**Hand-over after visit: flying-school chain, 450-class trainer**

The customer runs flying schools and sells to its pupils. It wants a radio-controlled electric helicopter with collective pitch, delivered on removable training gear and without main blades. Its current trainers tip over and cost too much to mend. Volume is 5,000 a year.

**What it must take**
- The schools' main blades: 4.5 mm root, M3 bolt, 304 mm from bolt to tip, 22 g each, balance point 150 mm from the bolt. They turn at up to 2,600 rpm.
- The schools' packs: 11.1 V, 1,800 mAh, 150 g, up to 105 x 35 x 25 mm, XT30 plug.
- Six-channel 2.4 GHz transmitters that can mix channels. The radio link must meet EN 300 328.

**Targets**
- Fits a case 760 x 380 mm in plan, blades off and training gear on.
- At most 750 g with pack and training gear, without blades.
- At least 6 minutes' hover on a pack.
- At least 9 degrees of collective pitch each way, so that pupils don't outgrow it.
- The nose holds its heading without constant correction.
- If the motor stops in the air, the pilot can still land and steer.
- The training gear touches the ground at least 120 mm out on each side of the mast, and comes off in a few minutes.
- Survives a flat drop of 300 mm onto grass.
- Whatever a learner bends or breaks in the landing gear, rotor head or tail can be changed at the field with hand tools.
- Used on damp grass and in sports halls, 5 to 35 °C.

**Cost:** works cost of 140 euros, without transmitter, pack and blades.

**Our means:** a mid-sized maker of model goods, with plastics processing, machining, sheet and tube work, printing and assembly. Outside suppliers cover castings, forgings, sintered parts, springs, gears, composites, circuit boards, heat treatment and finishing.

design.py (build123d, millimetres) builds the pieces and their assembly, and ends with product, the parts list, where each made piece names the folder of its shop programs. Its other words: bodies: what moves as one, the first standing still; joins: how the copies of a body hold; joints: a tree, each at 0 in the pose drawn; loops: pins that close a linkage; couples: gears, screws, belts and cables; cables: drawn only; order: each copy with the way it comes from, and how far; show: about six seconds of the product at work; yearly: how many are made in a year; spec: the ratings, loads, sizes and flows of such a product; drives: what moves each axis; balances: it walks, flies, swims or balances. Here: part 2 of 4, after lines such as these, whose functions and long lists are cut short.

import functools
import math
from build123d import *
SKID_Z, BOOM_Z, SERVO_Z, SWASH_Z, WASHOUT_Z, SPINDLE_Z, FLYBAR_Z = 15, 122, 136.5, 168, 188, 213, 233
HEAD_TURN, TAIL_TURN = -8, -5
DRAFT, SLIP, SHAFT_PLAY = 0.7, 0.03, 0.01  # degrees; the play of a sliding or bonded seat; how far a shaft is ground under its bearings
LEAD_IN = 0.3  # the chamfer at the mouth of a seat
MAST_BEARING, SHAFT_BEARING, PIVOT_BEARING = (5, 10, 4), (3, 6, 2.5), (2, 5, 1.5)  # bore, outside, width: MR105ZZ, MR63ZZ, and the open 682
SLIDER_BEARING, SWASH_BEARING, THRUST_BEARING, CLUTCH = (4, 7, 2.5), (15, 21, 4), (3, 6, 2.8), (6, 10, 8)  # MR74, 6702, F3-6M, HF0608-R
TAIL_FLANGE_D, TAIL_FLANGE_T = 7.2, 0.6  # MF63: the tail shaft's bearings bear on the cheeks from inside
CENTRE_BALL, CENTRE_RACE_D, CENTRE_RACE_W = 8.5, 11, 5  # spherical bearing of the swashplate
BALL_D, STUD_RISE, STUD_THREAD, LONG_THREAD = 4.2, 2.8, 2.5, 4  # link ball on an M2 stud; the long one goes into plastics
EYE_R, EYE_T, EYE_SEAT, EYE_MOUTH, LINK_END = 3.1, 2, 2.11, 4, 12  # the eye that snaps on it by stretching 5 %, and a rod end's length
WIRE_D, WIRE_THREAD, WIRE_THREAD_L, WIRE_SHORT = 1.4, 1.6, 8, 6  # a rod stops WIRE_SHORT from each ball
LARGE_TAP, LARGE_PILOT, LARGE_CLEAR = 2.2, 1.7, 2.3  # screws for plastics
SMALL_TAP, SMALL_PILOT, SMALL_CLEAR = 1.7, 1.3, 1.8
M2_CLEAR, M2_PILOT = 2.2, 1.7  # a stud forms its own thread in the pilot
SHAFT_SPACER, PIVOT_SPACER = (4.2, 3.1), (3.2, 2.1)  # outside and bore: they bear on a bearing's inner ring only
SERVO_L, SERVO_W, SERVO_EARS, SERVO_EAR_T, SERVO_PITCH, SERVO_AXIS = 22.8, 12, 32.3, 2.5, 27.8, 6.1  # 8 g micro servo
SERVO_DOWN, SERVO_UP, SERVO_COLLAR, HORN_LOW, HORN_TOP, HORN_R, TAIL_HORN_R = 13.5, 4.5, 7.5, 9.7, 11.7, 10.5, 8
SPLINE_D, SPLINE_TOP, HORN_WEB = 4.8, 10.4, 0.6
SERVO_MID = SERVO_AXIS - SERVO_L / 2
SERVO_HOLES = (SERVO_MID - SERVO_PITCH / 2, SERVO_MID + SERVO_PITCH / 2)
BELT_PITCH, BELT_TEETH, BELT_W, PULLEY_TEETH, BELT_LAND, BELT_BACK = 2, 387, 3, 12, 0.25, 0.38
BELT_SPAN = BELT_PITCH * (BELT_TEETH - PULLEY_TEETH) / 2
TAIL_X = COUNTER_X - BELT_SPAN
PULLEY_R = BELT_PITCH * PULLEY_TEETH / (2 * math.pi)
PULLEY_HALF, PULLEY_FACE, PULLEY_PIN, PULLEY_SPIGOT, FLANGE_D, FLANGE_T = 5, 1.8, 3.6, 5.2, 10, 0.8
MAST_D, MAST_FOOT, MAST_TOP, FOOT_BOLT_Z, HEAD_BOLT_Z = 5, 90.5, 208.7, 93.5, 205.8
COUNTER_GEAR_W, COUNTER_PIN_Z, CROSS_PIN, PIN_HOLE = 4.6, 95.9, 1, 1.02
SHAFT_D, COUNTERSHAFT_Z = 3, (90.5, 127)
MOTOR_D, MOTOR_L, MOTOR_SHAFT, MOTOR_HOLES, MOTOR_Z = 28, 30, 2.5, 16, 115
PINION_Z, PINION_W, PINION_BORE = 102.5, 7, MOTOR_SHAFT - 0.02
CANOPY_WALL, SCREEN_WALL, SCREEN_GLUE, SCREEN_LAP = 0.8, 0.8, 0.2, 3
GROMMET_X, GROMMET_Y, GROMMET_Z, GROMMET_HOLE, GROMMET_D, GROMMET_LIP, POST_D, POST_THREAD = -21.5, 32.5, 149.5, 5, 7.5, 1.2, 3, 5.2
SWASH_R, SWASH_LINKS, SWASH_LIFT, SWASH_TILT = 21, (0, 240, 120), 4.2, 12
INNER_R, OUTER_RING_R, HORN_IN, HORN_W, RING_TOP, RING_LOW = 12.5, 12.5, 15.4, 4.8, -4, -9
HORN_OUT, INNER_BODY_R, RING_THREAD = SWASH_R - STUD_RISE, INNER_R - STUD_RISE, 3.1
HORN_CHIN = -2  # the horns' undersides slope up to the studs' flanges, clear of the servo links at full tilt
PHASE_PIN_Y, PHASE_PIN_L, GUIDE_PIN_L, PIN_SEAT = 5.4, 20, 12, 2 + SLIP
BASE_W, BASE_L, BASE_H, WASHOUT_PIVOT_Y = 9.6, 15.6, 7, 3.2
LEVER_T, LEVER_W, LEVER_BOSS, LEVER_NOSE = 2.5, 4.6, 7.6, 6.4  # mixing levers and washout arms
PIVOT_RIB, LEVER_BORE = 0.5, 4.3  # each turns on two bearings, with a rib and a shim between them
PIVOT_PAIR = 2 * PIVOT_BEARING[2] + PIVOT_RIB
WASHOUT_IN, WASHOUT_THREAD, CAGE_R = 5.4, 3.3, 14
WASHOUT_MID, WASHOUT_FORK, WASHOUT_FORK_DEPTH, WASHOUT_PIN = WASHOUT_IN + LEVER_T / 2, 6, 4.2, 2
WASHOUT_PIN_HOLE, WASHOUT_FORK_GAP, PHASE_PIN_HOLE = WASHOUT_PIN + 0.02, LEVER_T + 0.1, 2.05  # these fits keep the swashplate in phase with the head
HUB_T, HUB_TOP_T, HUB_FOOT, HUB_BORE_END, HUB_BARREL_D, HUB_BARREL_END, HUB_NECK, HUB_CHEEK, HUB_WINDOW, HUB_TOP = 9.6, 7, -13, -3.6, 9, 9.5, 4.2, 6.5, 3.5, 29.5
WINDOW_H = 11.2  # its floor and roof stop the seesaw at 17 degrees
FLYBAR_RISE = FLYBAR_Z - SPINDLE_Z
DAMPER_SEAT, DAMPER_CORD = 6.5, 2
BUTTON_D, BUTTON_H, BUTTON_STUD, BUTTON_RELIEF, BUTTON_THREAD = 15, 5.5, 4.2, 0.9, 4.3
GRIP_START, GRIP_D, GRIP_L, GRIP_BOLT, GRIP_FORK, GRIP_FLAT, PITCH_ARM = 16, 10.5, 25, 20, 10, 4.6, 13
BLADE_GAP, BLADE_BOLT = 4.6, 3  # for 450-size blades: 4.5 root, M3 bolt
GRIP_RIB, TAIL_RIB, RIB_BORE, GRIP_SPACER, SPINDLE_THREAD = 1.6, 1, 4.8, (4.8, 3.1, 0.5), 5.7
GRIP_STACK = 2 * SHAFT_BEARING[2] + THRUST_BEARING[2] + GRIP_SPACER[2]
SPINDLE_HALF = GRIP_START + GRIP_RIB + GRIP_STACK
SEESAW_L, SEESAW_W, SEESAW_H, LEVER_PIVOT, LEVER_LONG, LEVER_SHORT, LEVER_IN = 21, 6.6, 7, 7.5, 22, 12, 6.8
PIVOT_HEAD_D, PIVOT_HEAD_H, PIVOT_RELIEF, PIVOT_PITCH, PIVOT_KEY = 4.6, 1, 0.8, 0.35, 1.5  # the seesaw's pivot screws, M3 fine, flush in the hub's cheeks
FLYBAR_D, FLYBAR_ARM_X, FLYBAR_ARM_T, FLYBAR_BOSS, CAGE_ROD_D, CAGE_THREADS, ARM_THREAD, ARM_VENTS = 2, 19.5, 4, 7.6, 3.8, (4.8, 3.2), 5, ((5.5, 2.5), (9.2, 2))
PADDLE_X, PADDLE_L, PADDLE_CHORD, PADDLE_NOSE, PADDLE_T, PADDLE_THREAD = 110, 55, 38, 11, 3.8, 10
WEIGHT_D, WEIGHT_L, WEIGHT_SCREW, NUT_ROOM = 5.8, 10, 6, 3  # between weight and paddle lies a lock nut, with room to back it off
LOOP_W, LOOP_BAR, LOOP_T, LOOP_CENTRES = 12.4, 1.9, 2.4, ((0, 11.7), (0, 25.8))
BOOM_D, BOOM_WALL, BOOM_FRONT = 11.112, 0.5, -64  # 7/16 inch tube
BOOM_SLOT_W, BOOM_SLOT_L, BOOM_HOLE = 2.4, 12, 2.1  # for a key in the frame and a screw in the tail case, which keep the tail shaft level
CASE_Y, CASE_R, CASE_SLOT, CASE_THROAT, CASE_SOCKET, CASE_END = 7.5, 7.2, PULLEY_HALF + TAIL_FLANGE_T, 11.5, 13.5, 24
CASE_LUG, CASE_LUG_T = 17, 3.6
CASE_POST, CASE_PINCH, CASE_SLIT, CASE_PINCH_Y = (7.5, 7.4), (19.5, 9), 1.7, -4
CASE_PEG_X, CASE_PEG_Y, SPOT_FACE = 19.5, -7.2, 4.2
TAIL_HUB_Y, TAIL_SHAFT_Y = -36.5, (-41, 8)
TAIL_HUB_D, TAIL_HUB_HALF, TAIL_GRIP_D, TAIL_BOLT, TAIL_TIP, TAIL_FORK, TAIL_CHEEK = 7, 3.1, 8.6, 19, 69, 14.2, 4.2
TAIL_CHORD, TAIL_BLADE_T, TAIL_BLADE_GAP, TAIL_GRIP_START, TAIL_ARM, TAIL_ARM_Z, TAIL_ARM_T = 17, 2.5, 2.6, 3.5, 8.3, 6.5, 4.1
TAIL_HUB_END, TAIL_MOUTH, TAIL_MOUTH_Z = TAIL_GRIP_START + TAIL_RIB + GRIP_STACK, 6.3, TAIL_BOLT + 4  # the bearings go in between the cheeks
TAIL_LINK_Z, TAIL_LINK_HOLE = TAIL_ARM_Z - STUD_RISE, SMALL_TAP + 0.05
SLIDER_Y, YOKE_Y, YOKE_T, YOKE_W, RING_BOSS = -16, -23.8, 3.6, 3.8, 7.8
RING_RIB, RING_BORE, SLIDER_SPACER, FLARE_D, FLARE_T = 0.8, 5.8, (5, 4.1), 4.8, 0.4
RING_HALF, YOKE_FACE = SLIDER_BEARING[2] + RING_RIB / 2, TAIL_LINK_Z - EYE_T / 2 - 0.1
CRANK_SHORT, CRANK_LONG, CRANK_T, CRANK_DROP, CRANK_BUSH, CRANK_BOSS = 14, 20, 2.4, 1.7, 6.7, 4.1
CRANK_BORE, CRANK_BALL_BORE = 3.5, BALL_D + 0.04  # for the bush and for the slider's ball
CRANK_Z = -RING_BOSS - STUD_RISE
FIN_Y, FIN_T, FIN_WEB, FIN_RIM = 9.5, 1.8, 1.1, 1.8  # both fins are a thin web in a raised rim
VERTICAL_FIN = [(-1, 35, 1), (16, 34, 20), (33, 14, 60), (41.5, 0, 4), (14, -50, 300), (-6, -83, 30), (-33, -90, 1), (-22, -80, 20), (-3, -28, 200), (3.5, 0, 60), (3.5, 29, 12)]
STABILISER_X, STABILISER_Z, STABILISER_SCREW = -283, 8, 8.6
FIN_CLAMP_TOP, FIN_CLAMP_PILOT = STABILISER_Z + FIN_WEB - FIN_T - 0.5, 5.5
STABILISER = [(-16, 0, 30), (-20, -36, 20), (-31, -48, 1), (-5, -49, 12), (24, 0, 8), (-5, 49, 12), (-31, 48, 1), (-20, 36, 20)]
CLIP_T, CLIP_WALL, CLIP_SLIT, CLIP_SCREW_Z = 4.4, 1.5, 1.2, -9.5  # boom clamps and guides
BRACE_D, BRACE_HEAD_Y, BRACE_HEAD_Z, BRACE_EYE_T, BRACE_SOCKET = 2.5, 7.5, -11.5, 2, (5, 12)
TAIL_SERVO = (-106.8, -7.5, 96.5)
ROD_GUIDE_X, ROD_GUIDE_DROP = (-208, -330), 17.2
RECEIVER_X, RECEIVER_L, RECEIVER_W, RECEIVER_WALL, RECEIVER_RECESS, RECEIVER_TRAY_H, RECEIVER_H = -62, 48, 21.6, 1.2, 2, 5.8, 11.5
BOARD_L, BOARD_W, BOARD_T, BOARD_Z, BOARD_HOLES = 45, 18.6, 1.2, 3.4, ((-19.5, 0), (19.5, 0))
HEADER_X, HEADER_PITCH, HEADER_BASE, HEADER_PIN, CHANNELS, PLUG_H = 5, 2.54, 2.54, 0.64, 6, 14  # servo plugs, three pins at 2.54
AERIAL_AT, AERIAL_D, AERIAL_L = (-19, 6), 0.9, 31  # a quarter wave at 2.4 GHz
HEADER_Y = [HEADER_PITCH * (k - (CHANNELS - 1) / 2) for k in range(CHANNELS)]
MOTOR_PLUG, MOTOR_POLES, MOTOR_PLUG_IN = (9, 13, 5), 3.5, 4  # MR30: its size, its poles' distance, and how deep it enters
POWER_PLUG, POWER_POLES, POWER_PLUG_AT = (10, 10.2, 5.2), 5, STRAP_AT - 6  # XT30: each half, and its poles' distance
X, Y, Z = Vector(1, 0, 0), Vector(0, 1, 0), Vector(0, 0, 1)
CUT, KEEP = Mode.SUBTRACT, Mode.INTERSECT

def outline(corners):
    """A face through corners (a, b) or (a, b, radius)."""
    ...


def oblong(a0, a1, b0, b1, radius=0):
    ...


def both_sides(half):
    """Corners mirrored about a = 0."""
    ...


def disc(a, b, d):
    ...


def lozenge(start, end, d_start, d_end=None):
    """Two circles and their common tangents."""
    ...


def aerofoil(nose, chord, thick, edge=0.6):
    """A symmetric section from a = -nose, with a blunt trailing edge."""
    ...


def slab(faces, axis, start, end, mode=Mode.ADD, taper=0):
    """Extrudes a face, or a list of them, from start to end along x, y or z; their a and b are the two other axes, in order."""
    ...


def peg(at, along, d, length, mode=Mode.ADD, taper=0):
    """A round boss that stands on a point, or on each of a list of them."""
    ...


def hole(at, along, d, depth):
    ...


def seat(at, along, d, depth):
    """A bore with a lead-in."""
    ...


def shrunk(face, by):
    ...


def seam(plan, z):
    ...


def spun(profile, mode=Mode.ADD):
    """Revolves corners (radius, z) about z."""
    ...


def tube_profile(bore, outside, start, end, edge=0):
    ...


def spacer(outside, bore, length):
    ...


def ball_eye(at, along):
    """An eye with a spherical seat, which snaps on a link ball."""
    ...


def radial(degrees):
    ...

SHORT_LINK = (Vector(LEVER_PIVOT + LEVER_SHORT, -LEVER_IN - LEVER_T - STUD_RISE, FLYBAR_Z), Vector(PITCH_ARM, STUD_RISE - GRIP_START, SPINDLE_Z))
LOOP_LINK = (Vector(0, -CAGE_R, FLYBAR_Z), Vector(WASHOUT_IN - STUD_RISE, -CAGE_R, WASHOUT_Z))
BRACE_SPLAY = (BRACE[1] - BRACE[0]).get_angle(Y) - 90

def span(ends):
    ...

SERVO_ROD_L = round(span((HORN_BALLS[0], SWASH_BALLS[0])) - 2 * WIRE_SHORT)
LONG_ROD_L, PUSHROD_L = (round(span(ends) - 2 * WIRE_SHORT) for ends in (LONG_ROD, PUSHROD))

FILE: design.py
def make_pulley():
    """For a round-tooth belt of 2 mm pitch. The second flange is welded on the spigot by ultrasound."""
    tip = PULLEY_R - BELT_LAND
    with BuildPart() as pulley:
        peg((0, 0, -PULLEY_FACE), Z, 2 * tip, 2 * PULLEY_FACE)
        hole([radial(360 * k / PULLEY_TEETH) * (tip - 0.18) - Z * PULLEY_FACE for k in range(PULLEY_TEETH)], Z, 1.16, 2 * PULLEY_FACE)
        spun([(0, -PULLEY_HALF), (2.35, -PULLEY_HALF), (2.35, -3.4), (PULLEY_SPIGOT / 2, -3.4), (PULLEY_SPIGOT / 2, -PULLEY_FACE), (0, -PULLEY_FACE)])
        spun([(0, PULLEY_FACE), (FLANGE_D / 2, PULLEY_FACE), (FLANGE_D / 2, PULLEY_FACE + FLANGE_T), (3, PULLEY_FACE + FLANGE_T), (3, 4.7), (2.35, 4.7), (2.35, PULLEY_HALF), (0, PULLEY_HALF)])
        hole((0, 0, -PULLEY_HALF), Z, SHAFT_D - 0.04, 2 * PULLEY_HALF)
        hole((-4, 0, PULLEY_PIN), X, PIN_HOLE, 8)
    return pulley.part


def make_pulley_flange():
    bore = PULLEY_SPIGOT / 2 - 0.025
    with BuildPart() as flange:
        spun([(bore, 0), (FLANGE_D / 2, 0), (FLANGE_D / 2, FLANGE_T), (3.5, FLANGE_T), (3.5, 1.5), (bore, 1.5)])
    return flange.part


# ======== Swashplate and washout
RACE_SEAT, SWASH_SEAT, SWASH_SPIGOT = (CENTRE_RACE_D + SLIP) / 2, (SWASH_BEARING[1] + SLIP) / 2, (SWASH_BEARING[0] - SLIP) / 2
PIVOT_SEAT, SHAFT_SEAT = PIVOT_BEARING[1] + SLIP, SHAFT_BEARING[1] + SLIP
INNER_RING_PROFILE = [(4.7, -8), (7.3, -8), (SWASH_SPIGOT, -7.7), (SWASH_SPIGOT, RING_TOP), (8.3, RING_TOP), (8.3, -3.2), (INNER_BODY_R, -3.2), (INNER_BODY_R, 2.4),
                      (8.2, 3.8), (RACE_SEAT + 0.3, 3.8), (RACE_SEAT, 3.5), (RACE_SEAT, -CENTRE_RACE_W / 2), (4.7, -CENTRE_RACE_W / 2)]
OUTER_RING_PROFILE = [(9.7, RING_LOW), (14, RING_LOW), (HORN_OUT, HORN_CHIN), (HORN_OUT, 1.8), (HORN_OUT - 0.6, 2.4), (HORN_IN, 2.4), (HORN_IN, RING_TOP),
                      (SWASH_SEAT + 0.3, RING_TOP), (SWASH_SEAT, RING_TOP - 0.3), (SWASH_SEAT, RING_TOP - SWASH_BEARING[2]), (9.7, RING_TOP - SWASH_BEARING[2])]


def make_swash_inner_ring():
    with BuildPart() as ring:
        spun(INNER_RING_PROFILE)
        for way in (X, Y, -X, -Y):
            hole(way * INNER_BODY_R, -way, 2, RING_THREAD)
    return ring.part


def make_swash_outer_ring():
    with BuildSketch() as plan:
        Circle(OUTER_RING_R)
        for angle in (*SWASH_LINKS, 180):
            Rectangle(SWASH_R, HORN_W, rotation=angle, align=(Align.MIN, Align.CENTER))
        fillet([corner for corner in plan.vertices() if abs(Vector(corner).length - OUTER_RING_R) < 0.01], 1.7)
    with BuildPart() as ring:
        spun(OUTER_RING_PROFILE)
        slab(plan.face(), "z", RING_LOW, 3, KEEP)
        for angle in SWASH_LINKS:
            hole(radial(angle) * OUTER_RING_R, radial(angle), 2, SWASH_R)
        hole(-X * OUTER_RING_R, -X, PIN_SEAT, SWASH_R)
    return ring.part


def make_washout_base():
    with BuildPart() as base:
        slab(oblong(-BASE_W / 2, BASE_W / 2, -BASE_L / 2, BASE_L / 2, 2.8), "z", -BASE_H / 2, BASE_H / 2)
        seat((0, 0, -BASE_H / 2), Z, MAST_D + SLIP, BASE_H)
        for side in (-1, 1):
            seat((0, side * PHASE_PIN_Y, BASE_H / 2), -Z, PHASE_PIN_HOLE, BASE_H)
            peg((side * WASHOUT_IN, side * WASHOUT_PIVOT_Y, 0), -side * X, 3.2, 1.5)
            hole((side * WASHOUT_IN, side * WASHOUT_PIVOT_Y, 0), -side * X, 2, WASHOUT_THREAD)
    return base.part


def lever_blank(left, right, low):
    """A flat lever with a nose about the origin, which holds a pair of bearings from z = low upward."""
    with BuildSketch() as plan:
        add(lozenge((-left, 0), (right, 0), LEVER_W))
        Circle(LEVER_BOSS / 2)
        fillet([corner for corner in plan.vertices() if abs(Vector(corner).length - LEVER_BOSS / 2) < 0.01], 3)
    slab(plan.face(), "z", 0, LEVER_T)
    peg((0, 0, low), Z, LEVER_NOSE, PIVOT_PAIR)
    hole((0, 0, low), Z, LEVER_BORE, PIVOT_PAIR)
    seat((0, 0, low), Z, PIVOT_SEAT, PIVOT_BEARING[2])
    seat((0, 0, low + PIVOT_PAIR), -Z, PIVOT_SEAT, PIVOT_BEARING[2])


def make_pivot_shim():
    return spacer(*PIVOT_SPACER, PIVOT_RIB)


WASHOUT_SHORT, WASHOUT_LONG = INNER_R - WASHOUT_PIVOT_Y, CAGE_R + WASHOUT_PIVOT_Y


def make_washout_arm():
    with BuildPart() as arm:
        lever_blank(WASHOUT_SHORT, WASHOUT_LONG, 0)
        hole((-WASHOUT_SHORT, 0, 0), Z, WASHOUT_PIN_HOLE, LEVER_T)
        hole((WASHOUT_LONG, 0, 0), Z, 2, LEVER_T)
        slab(lozenge((6.5, 0), (13, 0), 2.5), "z", 0, LEVER_T, CUT)
    return arm.part


def make_washout_link():
    """The origin is the ball of the swashplate; the fork lies up and to -x."""
    top, mid, half, gap = WASHOUT_Z - SWASH_Z, -WASHOUT_MID, WASHOUT_FORK / 2, WASHOUT_FORK_GAP / 2
    with BuildPart() as link:
        slab(outline([(-1.8, 2), (1.8, 2), (1.8, 6.5, 3), (mid + half, 12.5, 3), (mid + half, 15), (mid - half, 15), (mid - half, 11.5, 3), (-1.8, 5.5, 3)]), "y", -EYE_T / 2, EYE_T / 2)
        slab(outline([(-EYE_T / 2, 13), (EYE_T / 2, 13), (2, 15.5), (2, top + 2.2, 1.9), (-2, top + 2.2, 1.9), (-2, 15.5)]), "x", mid - half, mid + half - 0.01)
        slab(oblong(mid - gap, mid + gap, top - WASHOUT_FORK_DEPTH, top + 3), "y", -3, 3, CUT)
        hole((mid - half, 0, top), X, WASHOUT_PIN - 0.04, WASHOUT_FORK)
        ball_eye((0, 0, 0), Y)
    return link.part


# ======== Head
def make_rotor_hub():
    """The origin lies where spindle and mast cross."""
    front = [(7.8, HUB_FOOT), (7.8, HUB_FOOT + 4), (HUB_NECK, HUB_FOOT + 4, 1.7), (HUB_NECK, 5.5, 1.3), (2.8, 7, 2), (2.8, 10.5, 2), (HUB_CHEEK, 14, 4), (HUB_CHEEK, 25, 4), (3.2, 27.5, 1.7), (3.2, HUB_TOP)]
    with BuildPart() as hub:
        slab(outline(both_sides(front)), "x", -HUB_T / 2, HUB_T / 2)
        slab(oblong(-HUB_T / 2, HUB_T / 2, -7.8, 7.8, 3.5), "z", HUB_FOOT, HUB_TOP, KEEP)
        for side in (-1, 1):
            slab(oblong(-8, 8, 5.5, HUB_TOP), "x", side * HUB_TOP_T / 2, side * HUB_T, CUT)
            peg((0, 0, 0), side * Y, HUB_BARREL_D, HUB_BARREL_END)
            seat((0, side * HUB_BARREL_END, 0), -side * Y, DAMPER_SEAT, 2 * DAMPER_CORD)
            seat((0, side * PHASE_PIN_Y, HUB_FOOT), Z, PIN_SEAT, 4.5)
            hole((0, side * HUB_CHEEK, FLYBAR_RISE), -side * Y, PIVOT_HEAD_D + 0.2, PIVOT_HEAD_H)
        slab(oblong(-HUB_WINDOW, HUB_WINDOW, FLYBAR_RISE - WINDOW_H / 2, FLYBAR_RISE + WINDOW_H / 2, 1.7), "x", -HUB_T, HUB_T, CUT)
        hole((0, -10, 0), Y, SHAFT_D + 0.5, 20)
        hole((0, -10, FLYBAR_RISE), Y, 3, 20)
        seat((0, 0, HUB_FOOT), Z, MAST_D + SLIP, HUB_BORE_END - HUB_FOOT)
        hole((-HUB_T, 0, HEAD_BOLT_Z - SPINDLE_Z), X, 2.1, 2 * HUB_T)
        hole((0, 0, HUB_TOP), -Z, 3, BUTTON_THREAD)
    return hub.part


PIVOT_LENGTH = HUB_CHEEK - SEESAW_W / 2 - SLIP  # from the shoulder, which lets the seesaw float a little, to the top of the head
PIVOT_NECK = PIVOT_LENGTH - PIVOT_HEAD_H


def make_pivot_screw():
    """Its head seats in the hub, and its journal fills a bearing of the seesaw."""
    journal, tip, thread_end = (PIVOT_BEARING[0] - SHAFT_PLAY) / 2, SLIP - PIVOT_BEARING[2], PIVOT_NECK - PIVOT_RELIEF
    with BuildPart() as screw:
        spun([(0, tip), (journal - 0.2, tip), (journal, tip + 0.2), (journal, 0), (1.3, 0), (1.5, 0.2), (1.5, thread_end), (1.25, thread_end), (1.25, PIVOT_NECK),
              (PIVOT_HEAD_D / 2, PIVOT_NECK), (PIVOT_HEAD_D / 2, PIVOT_LENGTH), (0, PIVOT_LENGTH)])
        key_socket(PIVOT_LENGTH, PIVOT_KEY, PIVOT_HEAD_H)
        peg((0, 0, PIVOT_NECK), -Z, PIVOT_KEY, 0.4, CUT, taper=59)  # the drill's point
    return screw.part


def make_head_button():
    with BuildPart() as button:
        spun([(0, -BUTTON_STUD), (1.1, -BUTTON_STUD), (1.5, 0.4 - BUTTON_STUD), (1.5, -BUTTON_RELIEF), (1.15, -BUTTON_RELIEF), (1.15, 0), (3.2, 0), (3.2, 2), (BUTTON_D / 2, 2.4), (BUTTON_D / 2, 3), (3, BUTTON_H, 10), (0, BUTTON_H)])
    return button.part


def make_spindle():
    with BuildPart() as spindle:
        spun(tube_profile(0, SHAFT_D - SHAFT_PLAY, -SPINDLE_HALF, SPINDLE_HALF, 0.1))
        for way in (Z, -Z):
            hole(way * SPINDLE_HALF, -way, 2, SPINDLE_THREAD)
    return spindle.part


def make_damper_sleeve():
    length, (outside, bore) = GRIP_START - HUB_BARREL_END, SHAFT_SPACER
    with BuildPart() as sleeve:
        spun([(bore / 2, 0), (3, 0), (3, 0.8), (outside / 2, 0.8), (outside / 2, length), (bore / 2, length)])
    return sleeve.part


def make_main_grip():
    """Along z from its inner face; the pitch arm points to +x, and +y is up."""
    r = GRIP_D / 2
    with BuildSketch() as plan:
        Circle(r)
        add(lozenge((0, 0), (PITCH_ARM, 0), LEVER_W))
        fillet([corner for corner in plan.vertices() if abs(Vector(corner).length - r) < 0.01 and corner.X > 0], 3.3)
    with BuildPart() as grip:
        slab(plan.face(), "z", 0, GRIP_L)
        slab(outline([(-r - 0.3, 0), (PITCH_ARM + 4, 0), (PITCH_ARM + 4, 2.5), (r + 0.3, GRIP_FORK - 1, 3.3), (r - 1, GRIP_L, 4), (1 - r, GRIP_L, 4), (-r - 0.3, GRIP_FORK - 1)]), "y", -r - 1, r + 1, KEEP)
        slab(oblong(-BLADE_GAP / 2, BLADE_GAP / 2, GRIP_FORK, GRIP_L), "x", -r - 1, r + 1, CUT)
        for side in (-1, 1):
            slab(oblong(-r, r, GRIP_FORK + 1, GRIP_L), "y", side * GRIP_FLAT, side * GRIP_D, CUT)
        hole((0, 0, 0), Z, RIB_BORE, GRIP_L)
        seat((0, 0, 0), Z, SHAFT_SEAT, SHAFT_BEARING[2])
        seat((0, 0, GRIP_L), -Z, SHAFT_SEAT, GRIP_L - SHAFT_BEARING[2] - GRIP_RIB)
        hole((0, -r, GRIP_BOLT), Y, BLADE_BOLT + 0.1, GRIP_D)
        hole((0, GRIP_FLAT - 0.4, GRIP_BOLT), Y, 5.8, 1)  # for the bolt's head
        hole((PITCH_ARM, 0, 0), Z, 2, GRIP_FORK)
    return grip.part


def make_grip_spacer():
    return spacer(*GRIP_SPACER)


def make_seesaw():
    with BuildPart() as seesaw:
        slab(oblong(-SEESAW_L / 2, SEESAW_L / 2, -SEESAW_W / 2, SEESAW_W / 2), "z", -SEESAW_H / 2, SEESAW_H / 2)
        hole((-SEESAW_L / 2, 0, 0), X, FLYBAR_D + 0.3, SEESAW_L)
        hole((0, -SEESAW_W / 2, 0), Y, 3.2, SEESAW_W)
        for side in (-1, 1):
            seat((side * SEESAW_L / 2, 0, 0), -side * X, PIVOT_SEAT, PIVOT_BEARING[2])
            hole((side * SEESAW_L / 2, 0, 0), -side * X, 3.2, PIVOT_BEARING[2] + 0.3)
            seat((0, side * SEESAW_W / 2, 0), -side * Y, PIVOT_SEAT, PIVOT_BEARING[2])
            hole((side * LEVER_PIVOT, 0, 0), -side * Y, 2, SEESAW_W)
    return seesaw.part


def make_mixing_lever():
    with BuildPart() as lever:
        lever_blank(LEVER_LONG, LEVER_SHORT, LEVER_T - PIVOT_PAIR)
        for x in (-LEVER_LONG, LEVER_SHORT):
            hole((x, 0, 0), Z, 2, LEVER_T)
        slab(lozenge((-17, 0), (-6.5, 0), 2.5), "z", 0, LEVER_T, CUT)
    return lever.part


def make_lever_spacer():
    return spacer(*PIVOT_SPACER, LEVER_IN + LEVER_T - PIVOT_PAIR - SEESAW_W / 2)


def make_flybar_spacer():
    return spacer(*PIVOT_SPACER, FLYBAR_ARM_X - SEESAW_L / 2)


def make_flybar_arm():
    with BuildPart() as arm:
        slab(lozenge((0, 0), (CAGE_R, 0), FLYBAR_BOSS, LEVER_W), "z", 0, FLYBAR_ARM_T)
        for x, d in ((0, FLYBAR_D + SLIP), *ARM_VENTS, (CAGE_R, M2_CLEAR)):
            hole((x, 0, 0), Z, d, FLYBAR_ARM_T)
        hole((0, -FLYBAR_BOSS / 2, FLYBAR_ARM_T / 2), Y, 2, ARM_THREAD)
    return arm.part


CAGE_ROD_L = FLYBAR_ARM_X - STUD_RISE


def make_cage_rod():
    with BuildPart() as rod:
        spun(tube_profile(0, CAGE_ROD_D, 0, CAGE_ROD_L))
        hole((0, 0, 0), Z, 2, CAGE_THREADS[0])
        hole((0, 0, CAGE_ROD_L), -Z, 2, CAGE_THREADS[1])
    return rod.part


FLYBAR_L, FLYBAR_THREAD = 2 * (PADDLE_X + PADDLE_THREAD), PADDLE_THREAD + NUT_ROOM


def make_flybar():
    """Its threads are cut, and it is ground from end to end, so that it passes its bearings."""
    with BuildPart() as flybar:
        spun(tube_profile(0, FLYBAR_D - SHAFT_PLAY, -FLYBAR_L / 2, FLYBAR_L / 2, LEAD_IN))
    return flybar.part


def make_flybar_weight():
    r, bore = WEIGHT_D / 2, FLYBAR_D / 2 + 0.05
    with BuildPart() as weight:
        spun([(bore, 0), (1.6, 0), (r, 2.5), (r, WEIGHT_L), (bore, WEIGHT_L)])
        hole((0, 0, WEIGHT_SCREW), X, 2, WEIGHT_D)
    return weight.part


def make_paddle():
    """From its root along x; the leading edge is at -y."""
    tail = PADDLE_CHORD - PADDLE_NOSE
    with BuildPart() as paddle:
        slab(aerofoil(PADDLE_NOSE, PADDLE_CHORD, PADDLE_T), "x", 0, PADDLE_L)
        slab(outline([(0, -PADDLE_NOSE - 1), (PADDLE_L - 6, -PADDLE_NOSE - 1, 6), (PADDLE_L, tail + 1), (2, tail + 1), (0, 3)]), "z", -PADDLE_T, PADDLE_T, KEEP)
        peg((0, 0, 0), X, 5.2, 18, taper=3)
        hole((0, 0, 0), X, FLYBAR_D, PADDLE_THREAD + 1)
    return paddle.part


def make_loop_link():
    """From ball to ball along z; the loop passes round a damper sleeve, between hub and grip."""
    length = span(LOOP_LINK)
    with BuildPart() as link:
        slab(lozenge(*LOOP_CENTRES, LOOP_W), "y", -LOOP_T / 2, LOOP_T / 2)
        slab(oblong(-EYE_T / 2, EYE_T / 2, 2, length - 2), "y", -LOOP_T / 2, LOOP_T / 2)
        slab(lozenge(*LOOP_CENTRES, LOOP_W - 2 * LOOP_BAR), "y", -LOOP_T, LOOP_T, CUT)
        for z in (0, length):
            ball_eye((0, 0, z), X)
    return link.part


def make_short_link():
    length = span(SHORT_LINK)
    with BuildPart() as link:
        slab(oblong(-1.5, 1.5, 2, length - 2), "y", -EYE_T / 2, EYE_T / 2)
        for z in (0, length):
            ball_eye((0, 0, z), Y)
    return link.part


def threaded_rod(length):
    """Wire with a thread rolled on each end."""
    with BuildPart() as rod:
        peg((0, 0, -length / 2), Z, WIRE_D, length)
        for way in (Z, -Z):
            peg(way * (length / 2), -way, WIRE_THREAD, WIRE_THREAD_L)
    return rod.part


def make_servo_rod():
    return threaded_rod(SERVO_ROD_L)


def make_long_rod():
    return threaded_rod(LONG_ROD_L)


def make_pushrod():
    return threaded_rod(PUSHROD_L)


# ======== Tail
BOOM_REAR = TAIL_X + CASE_SOCKET
BOOM_L = BOOM_FRONT - BOOM_REAR


def make_boom():
    with BuildPart() as boom:
        slab(disc(0, 0, BOOM_D), "x", 0, BOOM_L)
        hole((0, 0, 0), X, BOOM_D - 2 * BOOM_WALL, BOOM_L)
        hole((CASE_PEG_X - CASE_SOCKET, 0, 0), -Y, BOOM_HOLE, BOOM_D)
        slab(lozenge((BOOM_L - BOOM_SLOT_L + BOOM_SLOT_W / 2, 0), (BOOM_L + 2, 0), BOOM_SLOT_W), "y", 0, -BOOM_D, CUT)  # long, so that the boom slides to tension the belt
    return boom.part


def make_tail_case():
    """The origin lies on the tail shaft; the boom comes from +x."""
    (post_x, post_z), (pinch_x, pinch_z) = CASE_POST, CASE_PINCH
    top = pinch_z + 2.4
    side = [(-5, -5, 4.5), (4, -5, 4), (8, -CASE_R, 3), (CASE_END, -CASE_R), (CASE_END, top, 3), (CASE_LUG, top, 6), (post_x - 2.3, post_z + 2.5, 2.4), (post_x - 4.5, 5, 3.3), (-5, 5, 4.5)]
    socket = [(-CASE_Y, -CASE_R, 7), (CASE_Y, -CASE_R, 7), (CASE_Y, top), (CASE_PINCH_Y, top), (CASE_PINCH_Y, 7, 3.3), (-CASE_Y, 3, 6)]
    with BuildPart() as case:
        slab(outline(side), "y", -CASE_Y, CASE_Y)
        slab(oblong(-10, 10, -10, 15) - outline(socket), "x", CASE_LUG, CASE_END, CUT)
        slab(outline([(CRANK_SHORT - 3, SLIDER_Y - 2.7, 2.5), (CASE_LUG, SLIDER_Y - 2.7, 2.5), (CASE_LUG, 0), (CRANK_SHORT - 3, 0)]), "z", -CASE_R, CASE_LUG_T - CASE_R)  # for the bellcrank
        slab(outline([(-10, -CASE_SLOT), (CASE_THROAT, -CASE_SLOT, 1.7), (CASE_THROAT, CASE_SLOT, 1.7), (-10, CASE_SLOT)]), "z", -15, 15, CUT)
        seat((CASE_END, 0, 0), -X, BOOM_D + SLIP, CASE_END - CASE_SOCKET)
        hole((CASE_END, 0, 0), -X, 9.5, CASE_END - CASE_THROAT + 1)
        slab(lozenge((CASE_SOCKET + 1, 0), (CASE_END + 2, 0), CASE_SLIT), "z", 0, 15, CUT)
        hole((0, -10, 0), Y, SHAFT_SEAT, 20)
        hole((post_x, -10, post_z), Y, M2_CLEAR, 20)
        # The pinch screw bears on the metal of the right lug; the fin has a screw of its own in the other end of that thread
        hole((pinch_x, 0, pinch_z), -Y, M2_CLEAR, 10)
        hole((pinch_x, 0, pinch_z), Y, 2, 10)
        hole((CASE_PEG_X, 0, 0), -Y, 2, 10)
        hole([(pinch_x, CASE_PINCH_Y, pinch_z), (CASE_PEG_X, CASE_PEG_Y, 0)], -Y, SPOT_FACE, 4)
        hole((CRANK_SHORT, SLIDER_Y, -CASE_R), Z, 2, CASE_LUG_T)
    return case.part


def make_belt_guard():
    """A tapped spacer between the cheeks of the tail case, which keeps the belt from jumping."""
    with BuildPart() as guard:
        spun([(1, -CASE_SLOT), (2, -CASE_SLOT), (2, -1.6), (3, -1.6), (3, 1.6), (2, 1.6), (2, CASE_SLOT), (1, CASE_SLOT)])
    return guard.part


def make_tail_hub():
    """A journal at each end carries a grip."""
    journal, shoulder = (SHAFT_D - SHAFT_PLAY) / 2, SHAFT_SPACER[0] / 2
    half = [(0, TAIL_HUB_END), (journal - 0.15, TAIL_HUB_END), (journal, TAIL_HUB_END - 0.15), (journal, TAIL_GRIP_START), (shoulder, TAIL_GRIP_START), (shoulder, TAIL_HUB_HALF),
            (TAIL_HUB_D / 2 - 0.5, TAIL_HUB_HALF), (TAIL_HUB_D / 2, TAIL_HUB_HALF - 0.5)]
    with BuildPart() as hub:
        spun([*half, *[(r, -z) for r, z in half[::-1]]])
        hole((0, -TAIL_HUB_D, 0), Y, SHAFT_D + SLIP, 2 * TAIL_HUB_D)
        hole((0, 0, 0), X, 3, TAIL_HUB_D)
        for way in (Z, -Z):
            hole(way * TAIL_HUB_END, -way, 2, SPINDLE_THREAD)
    return hub.part


def make_tail_grip():
    """Along z from the middle of the hub; the pitch arm leads, at -x."""
    with BuildPart() as grip:
        spun([(0, TAIL_GRIP_START), (TAIL_GRIP_D / 2 - 0.5, TAIL_GRIP_START), (TAIL_GRIP_D / 2, TAIL_GRIP_START + 0.5), (TAIL_GRIP_D / 2, TAIL_FORK), (0, TAIL_FORK)])
        for side in (-1, 1):
            slab(outline(both_sides([(3.6, TAIL_FORK - 3), (3.6, TAIL_BOLT + 3.6, 3.5)])), "y", 0, side * TAIL_CHEEK, taper=2)
        slab(lozenge((-TAIL_ARM, 0), (-2, 0), LEVER_W, 3), "z", TAIL_ARM_Z, TAIL_ARM_Z + TAIL_ARM_T)
        slab(oblong(-5, 5, TAIL_FORK, 25), "y", -TAIL_BLADE_GAP / 2, TAIL_BLADE_GAP / 2, CUT)
        hole((0, 0, TAIL_GRIP_START), Z, RIB_BORE, GRIP_STACK)
        seat((0, 0, TAIL_GRIP_START), Z, SHAFT_BEARING[1] - 0.04, SHAFT_BEARING[2])
        hole((0, 0, TAIL_GRIP_START + SHAFT_BEARING[2] + TAIL_RIB), Z, SHAFT_BEARING[1] - 0.04, 20)
        peg((0, 0, TAIL_MOUTH_Z), -Z, TAIL_MOUTH, TAIL_MOUTH_Z - TAIL_HUB_END, CUT, taper=DRAFT)
        hole((0, -5, TAIL_BOLT), Y, 2.1, 10)
        hole((-TAIL_ARM, 0, TAIL_ARM_Z), Z, M2_PILOT, TAIL_ARM_T)
    return grip.part


def make_tail_blade():
    """Along z from its bolt; the leading edge is at -x."""
    length = TAIL_TIP - TAIL_BOLT
    with BuildPart() as blade:
        slab(aerofoil(5, TAIL_CHORD, TAIL_BLADE_T - 0.2), "z", 4.5, length)
        slab(outline([(-6, 7.5), (-3, 4.5), (4, 4.5), (13, 12), (13, length - 1), (-6, length, 3)]), "y", -2, 2, KEEP)
        slab(outline([(-3.8, -3.8, 3.5), (3.8, -3.8, 3.5), (3.8, 7, 2), (-3.8, 7, 2)]), "y", -TAIL_BLADE_T / 2, TAIL_BLADE_T / 2)
        hole((0, -2, 0), Y, 2.1, 4)
    return blade.part


YOKE_AT = SLIDER_Y - YOKE_Y  # slider pieces run along z, outward from the middle of the slider ring


def make_slider_sleeve(flared=True):
    """Its end is flared over the yoke."""
    end, bore, r = YOKE_AT + YOKE_T / 2, (SHAFT_D + SLIP) / 2, (SLIDER_BEARING[0] - SHAFT_PLAY) / 2
    straight = end + FLARE_T * (FLARE_D ** 2 / 4 - bore ** 2) / (r ** 2 - bore ** 2)
    tip = [(r, end), (FLARE_D / 2, end), (FLARE_D / 2, end + FLARE_T), (bore, end + FLARE_T)] if flared else [(r, straight), (bore, straight)]
    with BuildPart() as sleeve:
        spun([(bore, -RING_HALF - 0.8), (2.6, -RING_HALF - 0.8), (2.6, -RING_HALF), (r, -RING_HALF), *tip])
    return sleeve.part


def make_slider_spacer():
    return spacer(*SLIDER_SPACER, RING_RIB)


def make_slider_ring():
    """A bearing lies on each side of its rib, so that it pushes and pulls the slider by a shoulder."""
    with BuildPart() as ring:
        spun(tube_profile(RING_BORE, 10.4, -RING_HALF, RING_HALF))
        slab(oblong(-2.3, 2.3, -RING_BOSS, -4.4), "z", -RING_HALF, RING_HALF)
        for way in (Z, -Z):
            hole(way * RING_HALF, -way, SLIDER_BEARING[1] - 0.04, SLIDER_BEARING[2])
        hole((0, -RING_BOSS, 0), Y, M2_PILOT, RING_BOSS)
    return ring.part


def make_pitch_yoke():
    with BuildPart() as yoke:
        peg((0, 0, YOKE_AT - YOKE_T / 2), Z, 7.4, YOKE_T)
        peg((0, 0, YOKE_AT - YOKE_T / 2), -Z, 5.6, YOKE_AT - YOKE_T / 2 - RING_HALF, taper=1)
        for way in (-1, 1):
            slab(oblong(0, -way * (TAIL_ARM + 2.1), way * YOKE_FACE, way * (YOKE_FACE - YOKE_W)), "z", YOKE_AT - YOKE_T / 2, YOKE_AT + YOKE_T / 2)
            hole((-way * TAIL_ARM, way * YOKE_FACE, YOKE_AT), -way * Y, SMALL_PILOT, YOKE_W)
        hole((0, 0, 0), Z, SLIDER_BEARING[0] - 0.03, 12)
    return yoke.part


def make_tail_link():
    length = YOKE_Y - TAIL_HUB_Y
    with BuildPart() as link:
        slab(lozenge((0, 0), (0, length - 2), 4.2, 2.6), "z", -EYE_T / 2, EYE_T / 2)
        hole((0, 0, -2), Z, TAIL_LINK_HOLE, 4)
        ball_eye((0, length, 0), Z)
    return link.part


CRANK_HUB_TOP = -CRANK_Z - CASE_R - 0.05

def make_bellcrank(reamed=True):
    with BuildPart() as crank:
        slab(lozenge((0, 0), (-CRANK_SHORT, 0), 4.2), "z", -CRANK_T / 2, CRANK_T / 2)
        slab(lozenge((0, 0), (0, CRANK_LONG), 5, 4), "z", -CRANK_T / 2, CRANK_T / 2)
        peg((0, 0, CRANK_HUB_TOP), -Z, 6, CRANK_BUSH - 0.1)
        peg((-CRANK_SHORT, 0, -CRANK_T / 2), Z, 6.6, CRANK_T)
        peg((0, CRANK_LONG, -CRANK_DROP), Z, 4.8, CRANK_BOSS)
        for x, y, d in ((0, 0, CRANK_BORE if reamed else CRANK_BORE - 0.6), (-CRANK_SHORT, 0, CRANK_BALL_BORE), (0, CRANK_LONG, M2_PILOT)):
            hole((x, y, -5), Z, d, 10)
    return crank.part


def make_crank_bush():
    return spacer(CRANK_BORE - SLIP, PIVOT_SPACER[1], CRANK_BUSH)


def make_vertical_fin():
    """In the coordinates of the tail case."""
    web = FIN_Y + FIN_T - FIN_WEB
    with BuildPart() as fin:
        slab(outline(VERTICAL_FIN), "y", FIN_Y, FIN_Y + FIN_T, taper=3)
        slab(shrunk(outline(VERTICAL_FIN), FIN_RIM), "y", FIN_Y, web, CUT)
        for start, end in (((12, 26), (27, 3)), ((27, -4), (-12, -78))):
            slab(lozenge(start, end, 1.2), "y", web, FIN_Y - 0.8)
        for x, z in (CASE_POST, CASE_PINCH):
            peg((x, CASE_Y, z), Y, 5, web - CASE_Y)
            hole((x, CASE_Y, z), Y, M2_CLEAR, 5)
    return fin.part


def make_stabiliser():
    """The origin lies on the boom's axis."""
    with BuildPart() as fin:
        slab(outline(STABILISER), "z", STABILISER_Z, STABILISER_Z + FIN_T, taper=3)
        slab(shrunk(outline(STABILISER), FIN_RIM), "z", STABILISER_Z + FIN_WEB, STABILISER_Z + FIN_T, CUT)
        slab(oblong(-4.6, 4.6, -STABILISER_SCREW - 2.4, STABILISER_SCREW + 2.4, 2), "z", STABILISER_Z, STABILISER_Z + FIN_WEB - FIN_T)  # a pad under the screws
        for x in (-4, 0, 4):  # saddle ribs
            slab(oblong(x - 0.6, x + 0.6, -4, 4), "z", STABILISER_Z + FIN_WEB - FIN_T, 4.2, taper=1)
        hole((-10, 0, 0), X, BOOM_D, 20)
        for side in (-1, 1):
            hole((0, side * STABILISER_SCREW, STABILISER_Z + FIN_WEB), -Z, SMALL_CLEAR, FIN_T)
    return fin.part


def make_fin_clamp():
    """Its posts stop 0.5 under the stabiliser, so that the screws squeeze the boom."""
    top, wide = FIN_CLAMP_TOP, STABILISER_SCREW + 2.2
    with BuildPart() as clamp:
        slab(outline(both_sides([(wide, top), (wide, -1, 3), (BRACE_HEAD_Y, -6.5, 1.5), (BRACE_HEAD_Y, BRACE_HEAD_Z - 2.4, 0.5)])), "x", -CLIP_T / 2, CLIP_T / 2)
        slab(lozenge((0, 0), (0, 20), BOOM_D), "x", -CLIP_T, CLIP_T, CUT)
        for side in (-1, 1):
            hole((0, side * STABILISER_SCREW, top), -Z, SMALL_PILOT, FIN_CLAMP_PILOT)
            hole((0, side * BRACE_HEAD_Y, BRACE_HEAD_Z), -side * Y, LARGE_PILOT, FIN_CLAMP_PILOT)
    return clamp.part


def boom_clip(thick, leg):
    """A slit ring about x with a pinch screw under it, and a leg on its -y lug."""
    slab(disc(0, 0, BOOM_D + 2 * CLIP_WALL), "x", -thick / 2, thick / 2)
    slab(oblong(-3.2, 5, CLIP_SCREW_Z - 2.2, -4.5), "x", -thick / 2, thick / 2)
    slab(outline(leg), "x", -thick / 2, thick / 2)
    slab(oblong(-CLIP_SLIT / 2, CLIP_SLIT / 2, CLIP_SCREW_Z - 2.2, 0), "x", -thick, thick, CUT)
    hole((-thick, 0, 0), X, BOOM_D, 2 * thick)
    hole((0, 0, CLIP_SCREW_Z), -Y, SMALL_CLEAR, 6)
    hole((0, 0, CLIP_SCREW_Z), Y, SMALL_PILOT, 6)


def make_servo_clamp():
    face, z = TAIL_SERVO[1] + SERVO_EAR_T, TAIL_SERVO[2] - BOOM_Z
    with BuildPart() as clamp:
        boom_clip(CLIP_T, [(-0.6, -11), (-3.2, -11), (-3.2, -12.5), (face, -15), (face, z - 3, 0.5), (face + 3.6, z - 3, 0.5), (face + 3.6, -15)])
        hole((0, face, z), Y, SMALL_PILOT, 4)
    return clamp.part


GUIDE_EYE_Y = -1.9


def make_rod_guide():
    with BuildPart() as guide:
        boom_clip(3.6, [(-0.6, -11), (-3.2, -11), (-3.2, -12.5), (GUIDE_EYE_Y - 3, -13.7), (GUIDE_EYE_Y - 3, -ROD_GUIDE_DROP - 5, 2.5), (GUIDE_EYE_Y + 3, -ROD_GUIDE_DROP - 5, 2.5), (GUIDE_EYE_Y + 3, -14.2)])
        slab(lozenge((GUIDE_EYE_Y, 0.4 - ROD_GUIDE_DROP), (GUIDE_EYE_Y, -2 - ROD_GUIDE_DROP), 3.6), "x", -3, 3, CUT)
    return guide.part


def make_brace_end():
    """The socket lies along z; the eye lies about y, turned by the braces' splay."""
    with BuildPart() as eye:
        slab(lozenge((0, 0), (0, 4), 5.2, 3), "y", -BRACE_EYE_T / 2, BRACE_EYE_T / 2)
        hole((0, -2, 0), Y, LARGE_CLEAR, 4)
    with BuildPart() as end:
        add(eye.part.rotate(Axis.X, -BRACE_SPLAY))
        peg((0, 0, 4), Z, 4.2, BRACE_SOCKET[1] - 4)
        hole((0, 0, BRACE_SOCKET[0]), Z, BRACE_D + 0.06, 10)
    return end.part


# ======== Receiver
def make_receiver_board():
    with BuildPart() as board:
        slab(oblong(-BOARD_L / 2, BOARD_L / 2, -BOARD_W / 2, BOARD_W / 2), "z", 0, BOARD_T)
        hole([(x, y, 0) for x, y in BOARD_HOLES], Z, 2.2, BOARD_T)
        hole([(HEADER_X + k * HEADER_PITCH, y, 0) for k in (-1, 0, 1) for y in HEADER_Y] + [(*AERIAL_AT, 0)], Z, 1, BOARD_T)
    return board.part


def receiver_shell(rim, floor):
    """An open box from its rim to its floor."""
    inward = math.copysign(RECEIVER_WALL, rim - floor)
    half_l, half_w = RECEIVER_L / 2, RECEIVER_W / 2
    slab(oblong(-half_l, half_l, -half_w, half_w, 1.5), "z", rim, floor, taper=1)
    slab(oblong(RECEIVER_WALL - half_l, half_l - RECEIVER_WALL, RECEIVER_WALL - half_w, half_w - RECEIVER_WALL, 0.4), "z", rim, floor + inward, CUT, taper=1)


def make_receiver_tray():
    with BuildPart() as tray:
        receiver_shell(RECEIVER_TRAY_H, 0)
        for x, y in BOARD_HOLES:
            peg((x, y, RECEIVER_WALL), Z, 5.4, BOARD_Z - RECEIVER_WALL, taper=1)
            hole((x, y, 0), Z, 3.6, RECEIVER_RECESS)
            hole((x, y, 0), Z, SMALL_CLEAR, BOARD_Z)
    return tray.part


def make_receiver_lid():
    """Teeth in its opening meet the bevels of the plugs, so that none goes in reversed."""
    ceiling, half = RECEIVER_H - RECEIVER_WALL, HEADER_PITCH / 2
    teeth = [(3.9, HEADER_Y[0] - half), *[corner for y in HEADER_Y for corner in ((3.9, y + 0.7), (3.4, y + half - 0.07), (3.4, y + half), (3.9, y + half))][:-1]]
    with BuildPart() as lid:
        receiver_shell(RECEIVER_TRAY_H, RECEIVER_H)
        for x, y in BOARD_HOLES:
            peg((x, y, ceiling), -Z, 3.6, ceiling - BOARD_Z - BOARD_T, taper=1)
            hole((x, y, BOARD_Z), Z, SMALL_PILOT, ceiling - BOARD_Z)
        slab(Pos(HEADER_X, 0) * outline(both_sides(teeth)), "z", ceiling, RECEIVER_H, CUT)
        hole((*AERIAL_AT, ceiling), Z, 1.6, RECEIVER_WALL)
    return lid.part


# ======== Bought parts
def key_socket(top, across, depth):
    slab(outline([tuple(radial(a) * (across / math.sqrt(3)))[:2] for a in range(0, 360, 60)]), "z", top, top - depth, CUT)


def make_cap_screw(length):
    with BuildPart() as screw:  # ISO 4762 M2
        spun([(0, -length), (0.76, -length), (1, 0.24 - length), (1, 0), (1.9, 0), (1.9, 1.8), (1.75, 2), (0, 2)])
        key_socket(2, 1.5, 1.1)
    return screw.part


def make_motor_screw():
    with BuildPart() as screw:  # ISO 7380 M3 x 8
        spun([(0, -8), (1.15, -8), (1.5, -7.65), (1.5, 0), (2.85, 0), (2.85, 0.4), (1.5, 1.65), (0, 1.65)])
        key_socket(1.65, 2, 1)
    return screw.part


def make_tapping_screw(d, length):
    head, high = 1.9 * d, 0.83 * d
    with BuildPart() as screw:
        spun([(0, -length), (0.09 * d, -length), (d / 2, 0.8 * d - length), (d / 2, 0), (head / 2, 0), (head / 2, 0.55 * high), (head / 3, high), (0, high)])
        for a, b in ((0.5 * d, 0.12 * d), (0.12 * d, 0.5 * d)):
            slab(oblong(-a, a, -b, b), "z", high, high / 2, CUT)
    return screw.part


def make_set_screw(length, d=2):
    point, key = {2: (0.76, 0.9), 3: (1.15, 1.5)}[d]
    with BuildPart() as screw:  # ISO 4026
        spun([(0, -length), (point, -length), (d / 2, d / 2 - point - length), (d / 2, 0), (0, 0)])
        key_socket(0, key, 0.4 * d)
    return screw.part


def make_nut(locking=False):
    with BuildPart() as nut:  # ISO 4032 M2, or ISO 10511 with its nylon ring
        with BuildSketch():
            RegularPolygon(2, 6, major_radius=False)
            Circle(1, mode=CUT)
        extrude(amount=1.6)
        if locking:
            spun([(1, 1.6), (1.9, 1.6), (1.6, 2.2), (1, 2.2)])
    return nut.part


def make_pin(d, length):
    with BuildPart() as pin:
        peg((0, 0, 0), Z, d, length)
    return pin.part


def make_spring_pin():
    with BuildPart() as pin:  # ISO 8752 1 x 6, sprung into its hole
        spun(tube_profile(0.6, PIN_HOLE, 0, 6, 0.1))
        slab(oblong(0, 1, -0.05, 0.05), "z", 0, 6, CUT)
    return pin.part


def raceway(bearing, play=0):
    """The outside of an inner ring, with the groove that the balls run in."""
    bore, outside, width = bearing
    r, groove = (bore + 0.3 * (outside - bore)) / 2 + play, (outside - bore) / 10
    return [(r, width / 2 - groove), (r - 0.7 * groove, width / 2, 0.6 * groove), (r, width / 2 + groove)]


def make_inner_ring(bearing):
    bore, _, width = bearing
    groove = raceway(bearing)
    with BuildPart() as ring:
        spun([(bore / 2, 0), (groove[0][0], 0), *groove, (groove[0][0], width), (bore / 2, width)])
    return ring.part


def make_outer_ring(bearing, flanged=False):
    """With its balls and their cage or shields, which lie a little below the faces."""
    bore, outside, width = bearing
    balls = raceway(bearing, 0.03)
    inner, land = balls[0][0], (bore + 0.75 * (outside - bore)) / 2
    with BuildPart() as ring:
        spun([(inner, 0.2), (land, 0.2), (land, 0), (outside / 2, 0), (outside / 2, width), (land, width), (land, width - 0.2), (inner, width - 0.2), *balls[::-1]])
        if flanged:
            spun(tube_profile(2 * land, TAIL_FLANGE_D, 0, TAIL_FLANGE_T))
    return ring.part


def make_thrust_housing_race():
    with BuildPart() as race:
        spun([(1.6, 0.1), (2.3, 0.1), (2.3, 0), (2.99, 0), (2.99, 2), (1.6, 2)])
    return race.part


def make_thrust_shaft_race():
    with BuildPart() as race:
        spun(tube_profile(THRUST_BEARING[0], THRUST_BEARING[1] - 0.2, 2, THRUST_BEARING[2]))
    return race.part


def make_centre_ball():
    with BuildPart() as ball:
        Sphere(CENTRE_BALL / 2)
        Box(CENTRE_BALL, CENTRE_BALL, 6.4, mode=KEEP)
        Hole(MAST_D / 2 + 0.02)
    return ball.part


def make_centre_race():
    with BuildPart() as race:
        Cylinder(CENTRE_RACE_D / 2, CENTRE_RACE_W)
        Sphere(CENTRE_BALL / 2 + 0.03, mode=CUT)
    return race.part


def make_ball_stud(thread_length):
    with BuildPart() as stud:
        spun([(0, -thread_length), (1, -thread_length), (1, 0), (1.6, 0), (1.6, 0.3), (1, 0.6), (1, STUD_RISE), (0, STUD_RISE)])
        with Locations((0, 0, STUD_RISE)):
            Sphere(BALL_D / 2)
        hole((0, 0, STUD_RISE + 1.7), Z, BALL_D, 1)
        key_socket(STUD_RISE + 1.7, 1.5, 1.2)
    return stud.part


def make_rod_end():
    """The eye lies about y, the shank along z."""
    with BuildPart() as end:
        slab(oblong(-1.5, 1.5, 2, 5), "y", -EYE_T / 2, EYE_T / 2)
        spun([(0, 3.6), (1, 3.6), (1.6, 5), (1.6, LINK_END), (0, LINK_END)])
        hole((0, 0, LINK_END), -Z, WIRE_THREAD, LINK_END - 5)
        ball_eye((0, 0, 0), Y)
    return end.part


def make_damper():
    with BuildPart() as ring:
        Torus((SHAFT_D + DAMPER_CORD) / 2, DAMPER_CORD / 2)
    return ring.part


def make_grommet():
    inner, outer = -CANOPY_WALL - GROMMET_LIP, GROMMET_LIP
    with BuildPart() as grommet:
        spun([(POST_D / 2, inner), (GROMMET_D / 2, inner, 0.6), (GROMMET_D / 2, -CANOPY_WALL), (GROMMET_HOLE / 2, -CANOPY_WALL), (GROMMET_HOLE / 2, 0), (GROMMET_D / 2, 0), (GROMMET_D / 2, outer, 0.8), (POST_D / 2, outer)])
    return grommet.part


def belt_wrap(turn, straight):
    """Round a pulley that stands so far turned about z."""
    inner, outer = PULLEY_R - BELT_LAND, PULLEY_R + BELT_BACK
    with BuildPart() as wrap:
        slab(lozenge((0, 0), (-2 * straight, 0), 2 * outer), "z", -BELT_W / 2, BELT_W / 2)
        slab(lozenge((0, 0), (-2 * straight, 0), 2 * inner), "z", -BELT_W, BELT_W, CUT)
        slab(oblong(-4 * straight, -straight, -10, 10), "z", -BELT_W, BELT_W, CUT)
        for k in range(-3, 4):
            peg(radial(turn + 360 * k / PULLEY_TEETH) * (inner - 0.15) - Z * (BELT_W / 2), Z, 1.05, BELT_W)
    return wrap.part


def make_belt():  # only the teeth in mesh are drawn
    """From the front pulley, about z at the origin, to the rear one about y."""
    inner, outer, straight = PULLEY_R - BELT_LAND, PULLEY_R + BELT_BACK, 10
    front, rear = belt_wrap(0, straight), belt_wrap(-TAIL_TURN, straight)
    with BuildPart() as belt:
        add([front, Pos(-BELT_SPAN, 0, 0) * Rot(90, 0, 0) * Rot(0, 0, 180) * rear])
        for side in (-1, 1):
            corners = [Vector(0, side * r, z * BELT_W / 2) for r, z in ((inner, -1), (outer, -1), (outer, 1), (inner, 1))]
            add(Solid.make_loft([Wire.make_polygon([c.rotate(Axis.X, 90 * k / 6) - X * (straight + (BELT_SPAN - 2 * straight) * k / 6) for c in corners]) for k in range(7)]))
    return belt.part


def make_motor_stator():
    with BuildPart() as stator:
        spun([(1.3, 0), (MOTOR_D / 2 - 2, 0), (MOTOR_D / 2, 2), (MOTOR_D / 2, 6), (11, 6), (11, MOTOR_L - 5), (1.3, MOTOR_L - 5)])
        for side in (-1, 1):
            hole((0, side * MOTOR_HOLES / 2, 0), Z, 3, 5.5)
    return stator.part


def make_motor_rotor():
    with BuildPart() as rotor:
        spun([(0, PINION_Z - MOTOR_Z), (MOTOR_SHAFT / 2, PINION_Z - MOTOR_Z), (MOTOR_SHAFT / 2, MOTOR_L - 4.9), (3, MOTOR_L - 4.9), (3, MOTOR_L - 3.5), (11.3, MOTOR_L - 3.5), (11.3, 6.5),
              (MOTOR_D / 2, 6.5), (MOTOR_D / 2, MOTOR_L - 3), (10, MOTOR_L), (0, MOTOR_L)])
        for angle in range(0, 360, 72):
            hole(radial(angle) * 7 + Z * MOTOR_L, -Z, 4.5, 3.6)
    return rotor.part


def make_servo_case():
    plan = oblong(SERVO_AXIS - SERVO_L, SERVO_AXIS, -SERVO_W / 2, SERVO_W / 2, 0.6)
    screws = [Vector(x, y, -SERVO_DOWN) for x in (SERVO_AXIS - 1.8, SERVO_AXIS - SERVO_L + 1.8) for y in (-4.2, 4.2)]
    with BuildPart() as case:
        slab(plan, "z", -SERVO_DOWN, SERVO_UP)
        for z in (4 - SERVO_DOWN, -1.5):  # bottom cover and gear cover
            seam(plan, z)
        slab(oblong(SERVO_MID - SERVO_EARS / 2, SERVO_MID + SERVO_EARS / 2, -SERVO_W / 2, SERVO_W / 2, 1), "z", 0, SERVO_EAR_T)
        peg((0, 0, SERVO_UP), Z, 11.4, SERVO_COLLAR - SERVO_UP)
        peg((-6.5, 0, SERVO_UP), Z, 5.6, SERVO_COLLAR - SERVO_UP)
        hole((0, 0, SERVO_COLLAR), -Z, 4.9, 5)
        for x in SERVO_HOLES:
            hole((x, 0, 0), Z, 2, SERVO_EAR_T)
        hole(screws, Z, 2.4, 0.8)
        peg([at + Z * 0.8 for at in screws], -Z, 2, 0.7, taper=15)
        for a, b in ((0.6, 0.15), (0.15, 0.6)):
            slab([oblong(at.X - a, at.X + a, at.Y - b, at.Y + b) for at in screws], "z", -SERVO_DOWN, 0.5 - SERVO_DOWN, CUT)
    return case.part


def make_servo_shaft():
    with BuildPart() as shaft:
        spun([(0, 2.6), (SPLINE_D / 2, 2.6), (SPLINE_D / 2, SPLINE_TOP), (SMALL_PILOT / 2, SPLINE_TOP), (SMALL_PILOT / 2, SPLINE_TOP - 4), (0, SPLINE_TOP - 4)])
    return shaft.part


def make_servo_horn():
    with BuildPart() as horn:
        peg((0, 0, SERVO_COLLAR + 0.5), Z, 7, HORN_TOP - SERVO_COLLAR - 0.5)
        slab(lozenge((0, 0), (HORN_R, 0), 5.6, 4.2), "z", HORN_LOW, HORN_TOP)
        hole((0, 0, SPLINE_TOP + HORN_WEB), Z, 3.6, 1)
        hole((0, 0, SPLINE_TOP), -Z, SPLINE_D, 3)
        hole((0, 0, SPLINE_TOP), Z, SMALL_CLEAR, 1)
        for x in (HORN_R, TAIL_HORN_R):
            hole((x, 0, HORN_LOW), Z, 2.1, HORN_TOP - HORN_LOW)
    return horn.part


def make_block(length, width, height, radius=0):
    with BuildPart() as block:
        slab(oblong(-width / 2, width / 2, 0, height, radius), "x", -length / 2, length / 2)
    return block.part


def header_pins(across, start, end, mode):
    half = across / 2
    slab([oblong(k * HEADER_PITCH - half, k * HEADER_PITCH + half, -half, half) for k in (-1, 0, 1)], "z", start, end, mode)


def make_servo_header():
    with BuildPart() as header:
        slab(oblong(-3.8, 3.8, -1.2, 1.2), "z", 0, HEADER_BASE)
        header_pins(HEADER_PIN, -3, HEADER_BASE + 6, Mode.ADD)
    return header.part


def make_servo_plug():
    with BuildPart() as plug:
        slab(outline([(-3.8, -1.2), (3.8, -1.2), (3.8, 0.7), (3.3, 1.2), (-3.3, 1.2), (-3.8, 0.7)]), "z", 0, PLUG_H)  # the bevels key it
        header_pins(HEADER_PIN - 0.04, 0, 7, CUT)  # sprung contacts
    return plug.part


def make_power_plug(pins):
    """One half of the pair, along x from the face where they meet; one side is round, which keys it."""
    length, width, height = POWER_PLUG
    with BuildPart() as plug:
        slab(outline([(-width / 2, 0), (width / 2, 0, 2.5), (width / 2, height, 2.5), (-width / 2, height)]), "x", 0, -length if pins else length)
        peg([(0, side * POWER_POLES / 2, height / 2) for side in (-1, 1)], X, 2, 5, Mode.ADD if pins else CUT)
    return plug.part


def motor_poles(length, mode):
    peg([(0, k * MOTOR_POLES, 0) for k in (-1, 0, 1)], -X, 2, length, mode)


def motor_plug_section(play=0):
    """One side is round, which keys it."""
    half_w, half_h = MOTOR_PLUG[1] / 2 + play, MOTOR_PLUG[2] / 2 + play
    return outline([(-half_w, -half_h), (half_w, -half_h, 2.4), (half_w, half_h, 2.4), (-half_w, half_h)])


def make_motor_plug():
    with BuildPart() as plug:
        slab(motor_plug_section(), "x", 0, -MOTOR_PLUG[0])
        motor_poles(MOTOR_PLUG_IN, CUT)
    return plug.part
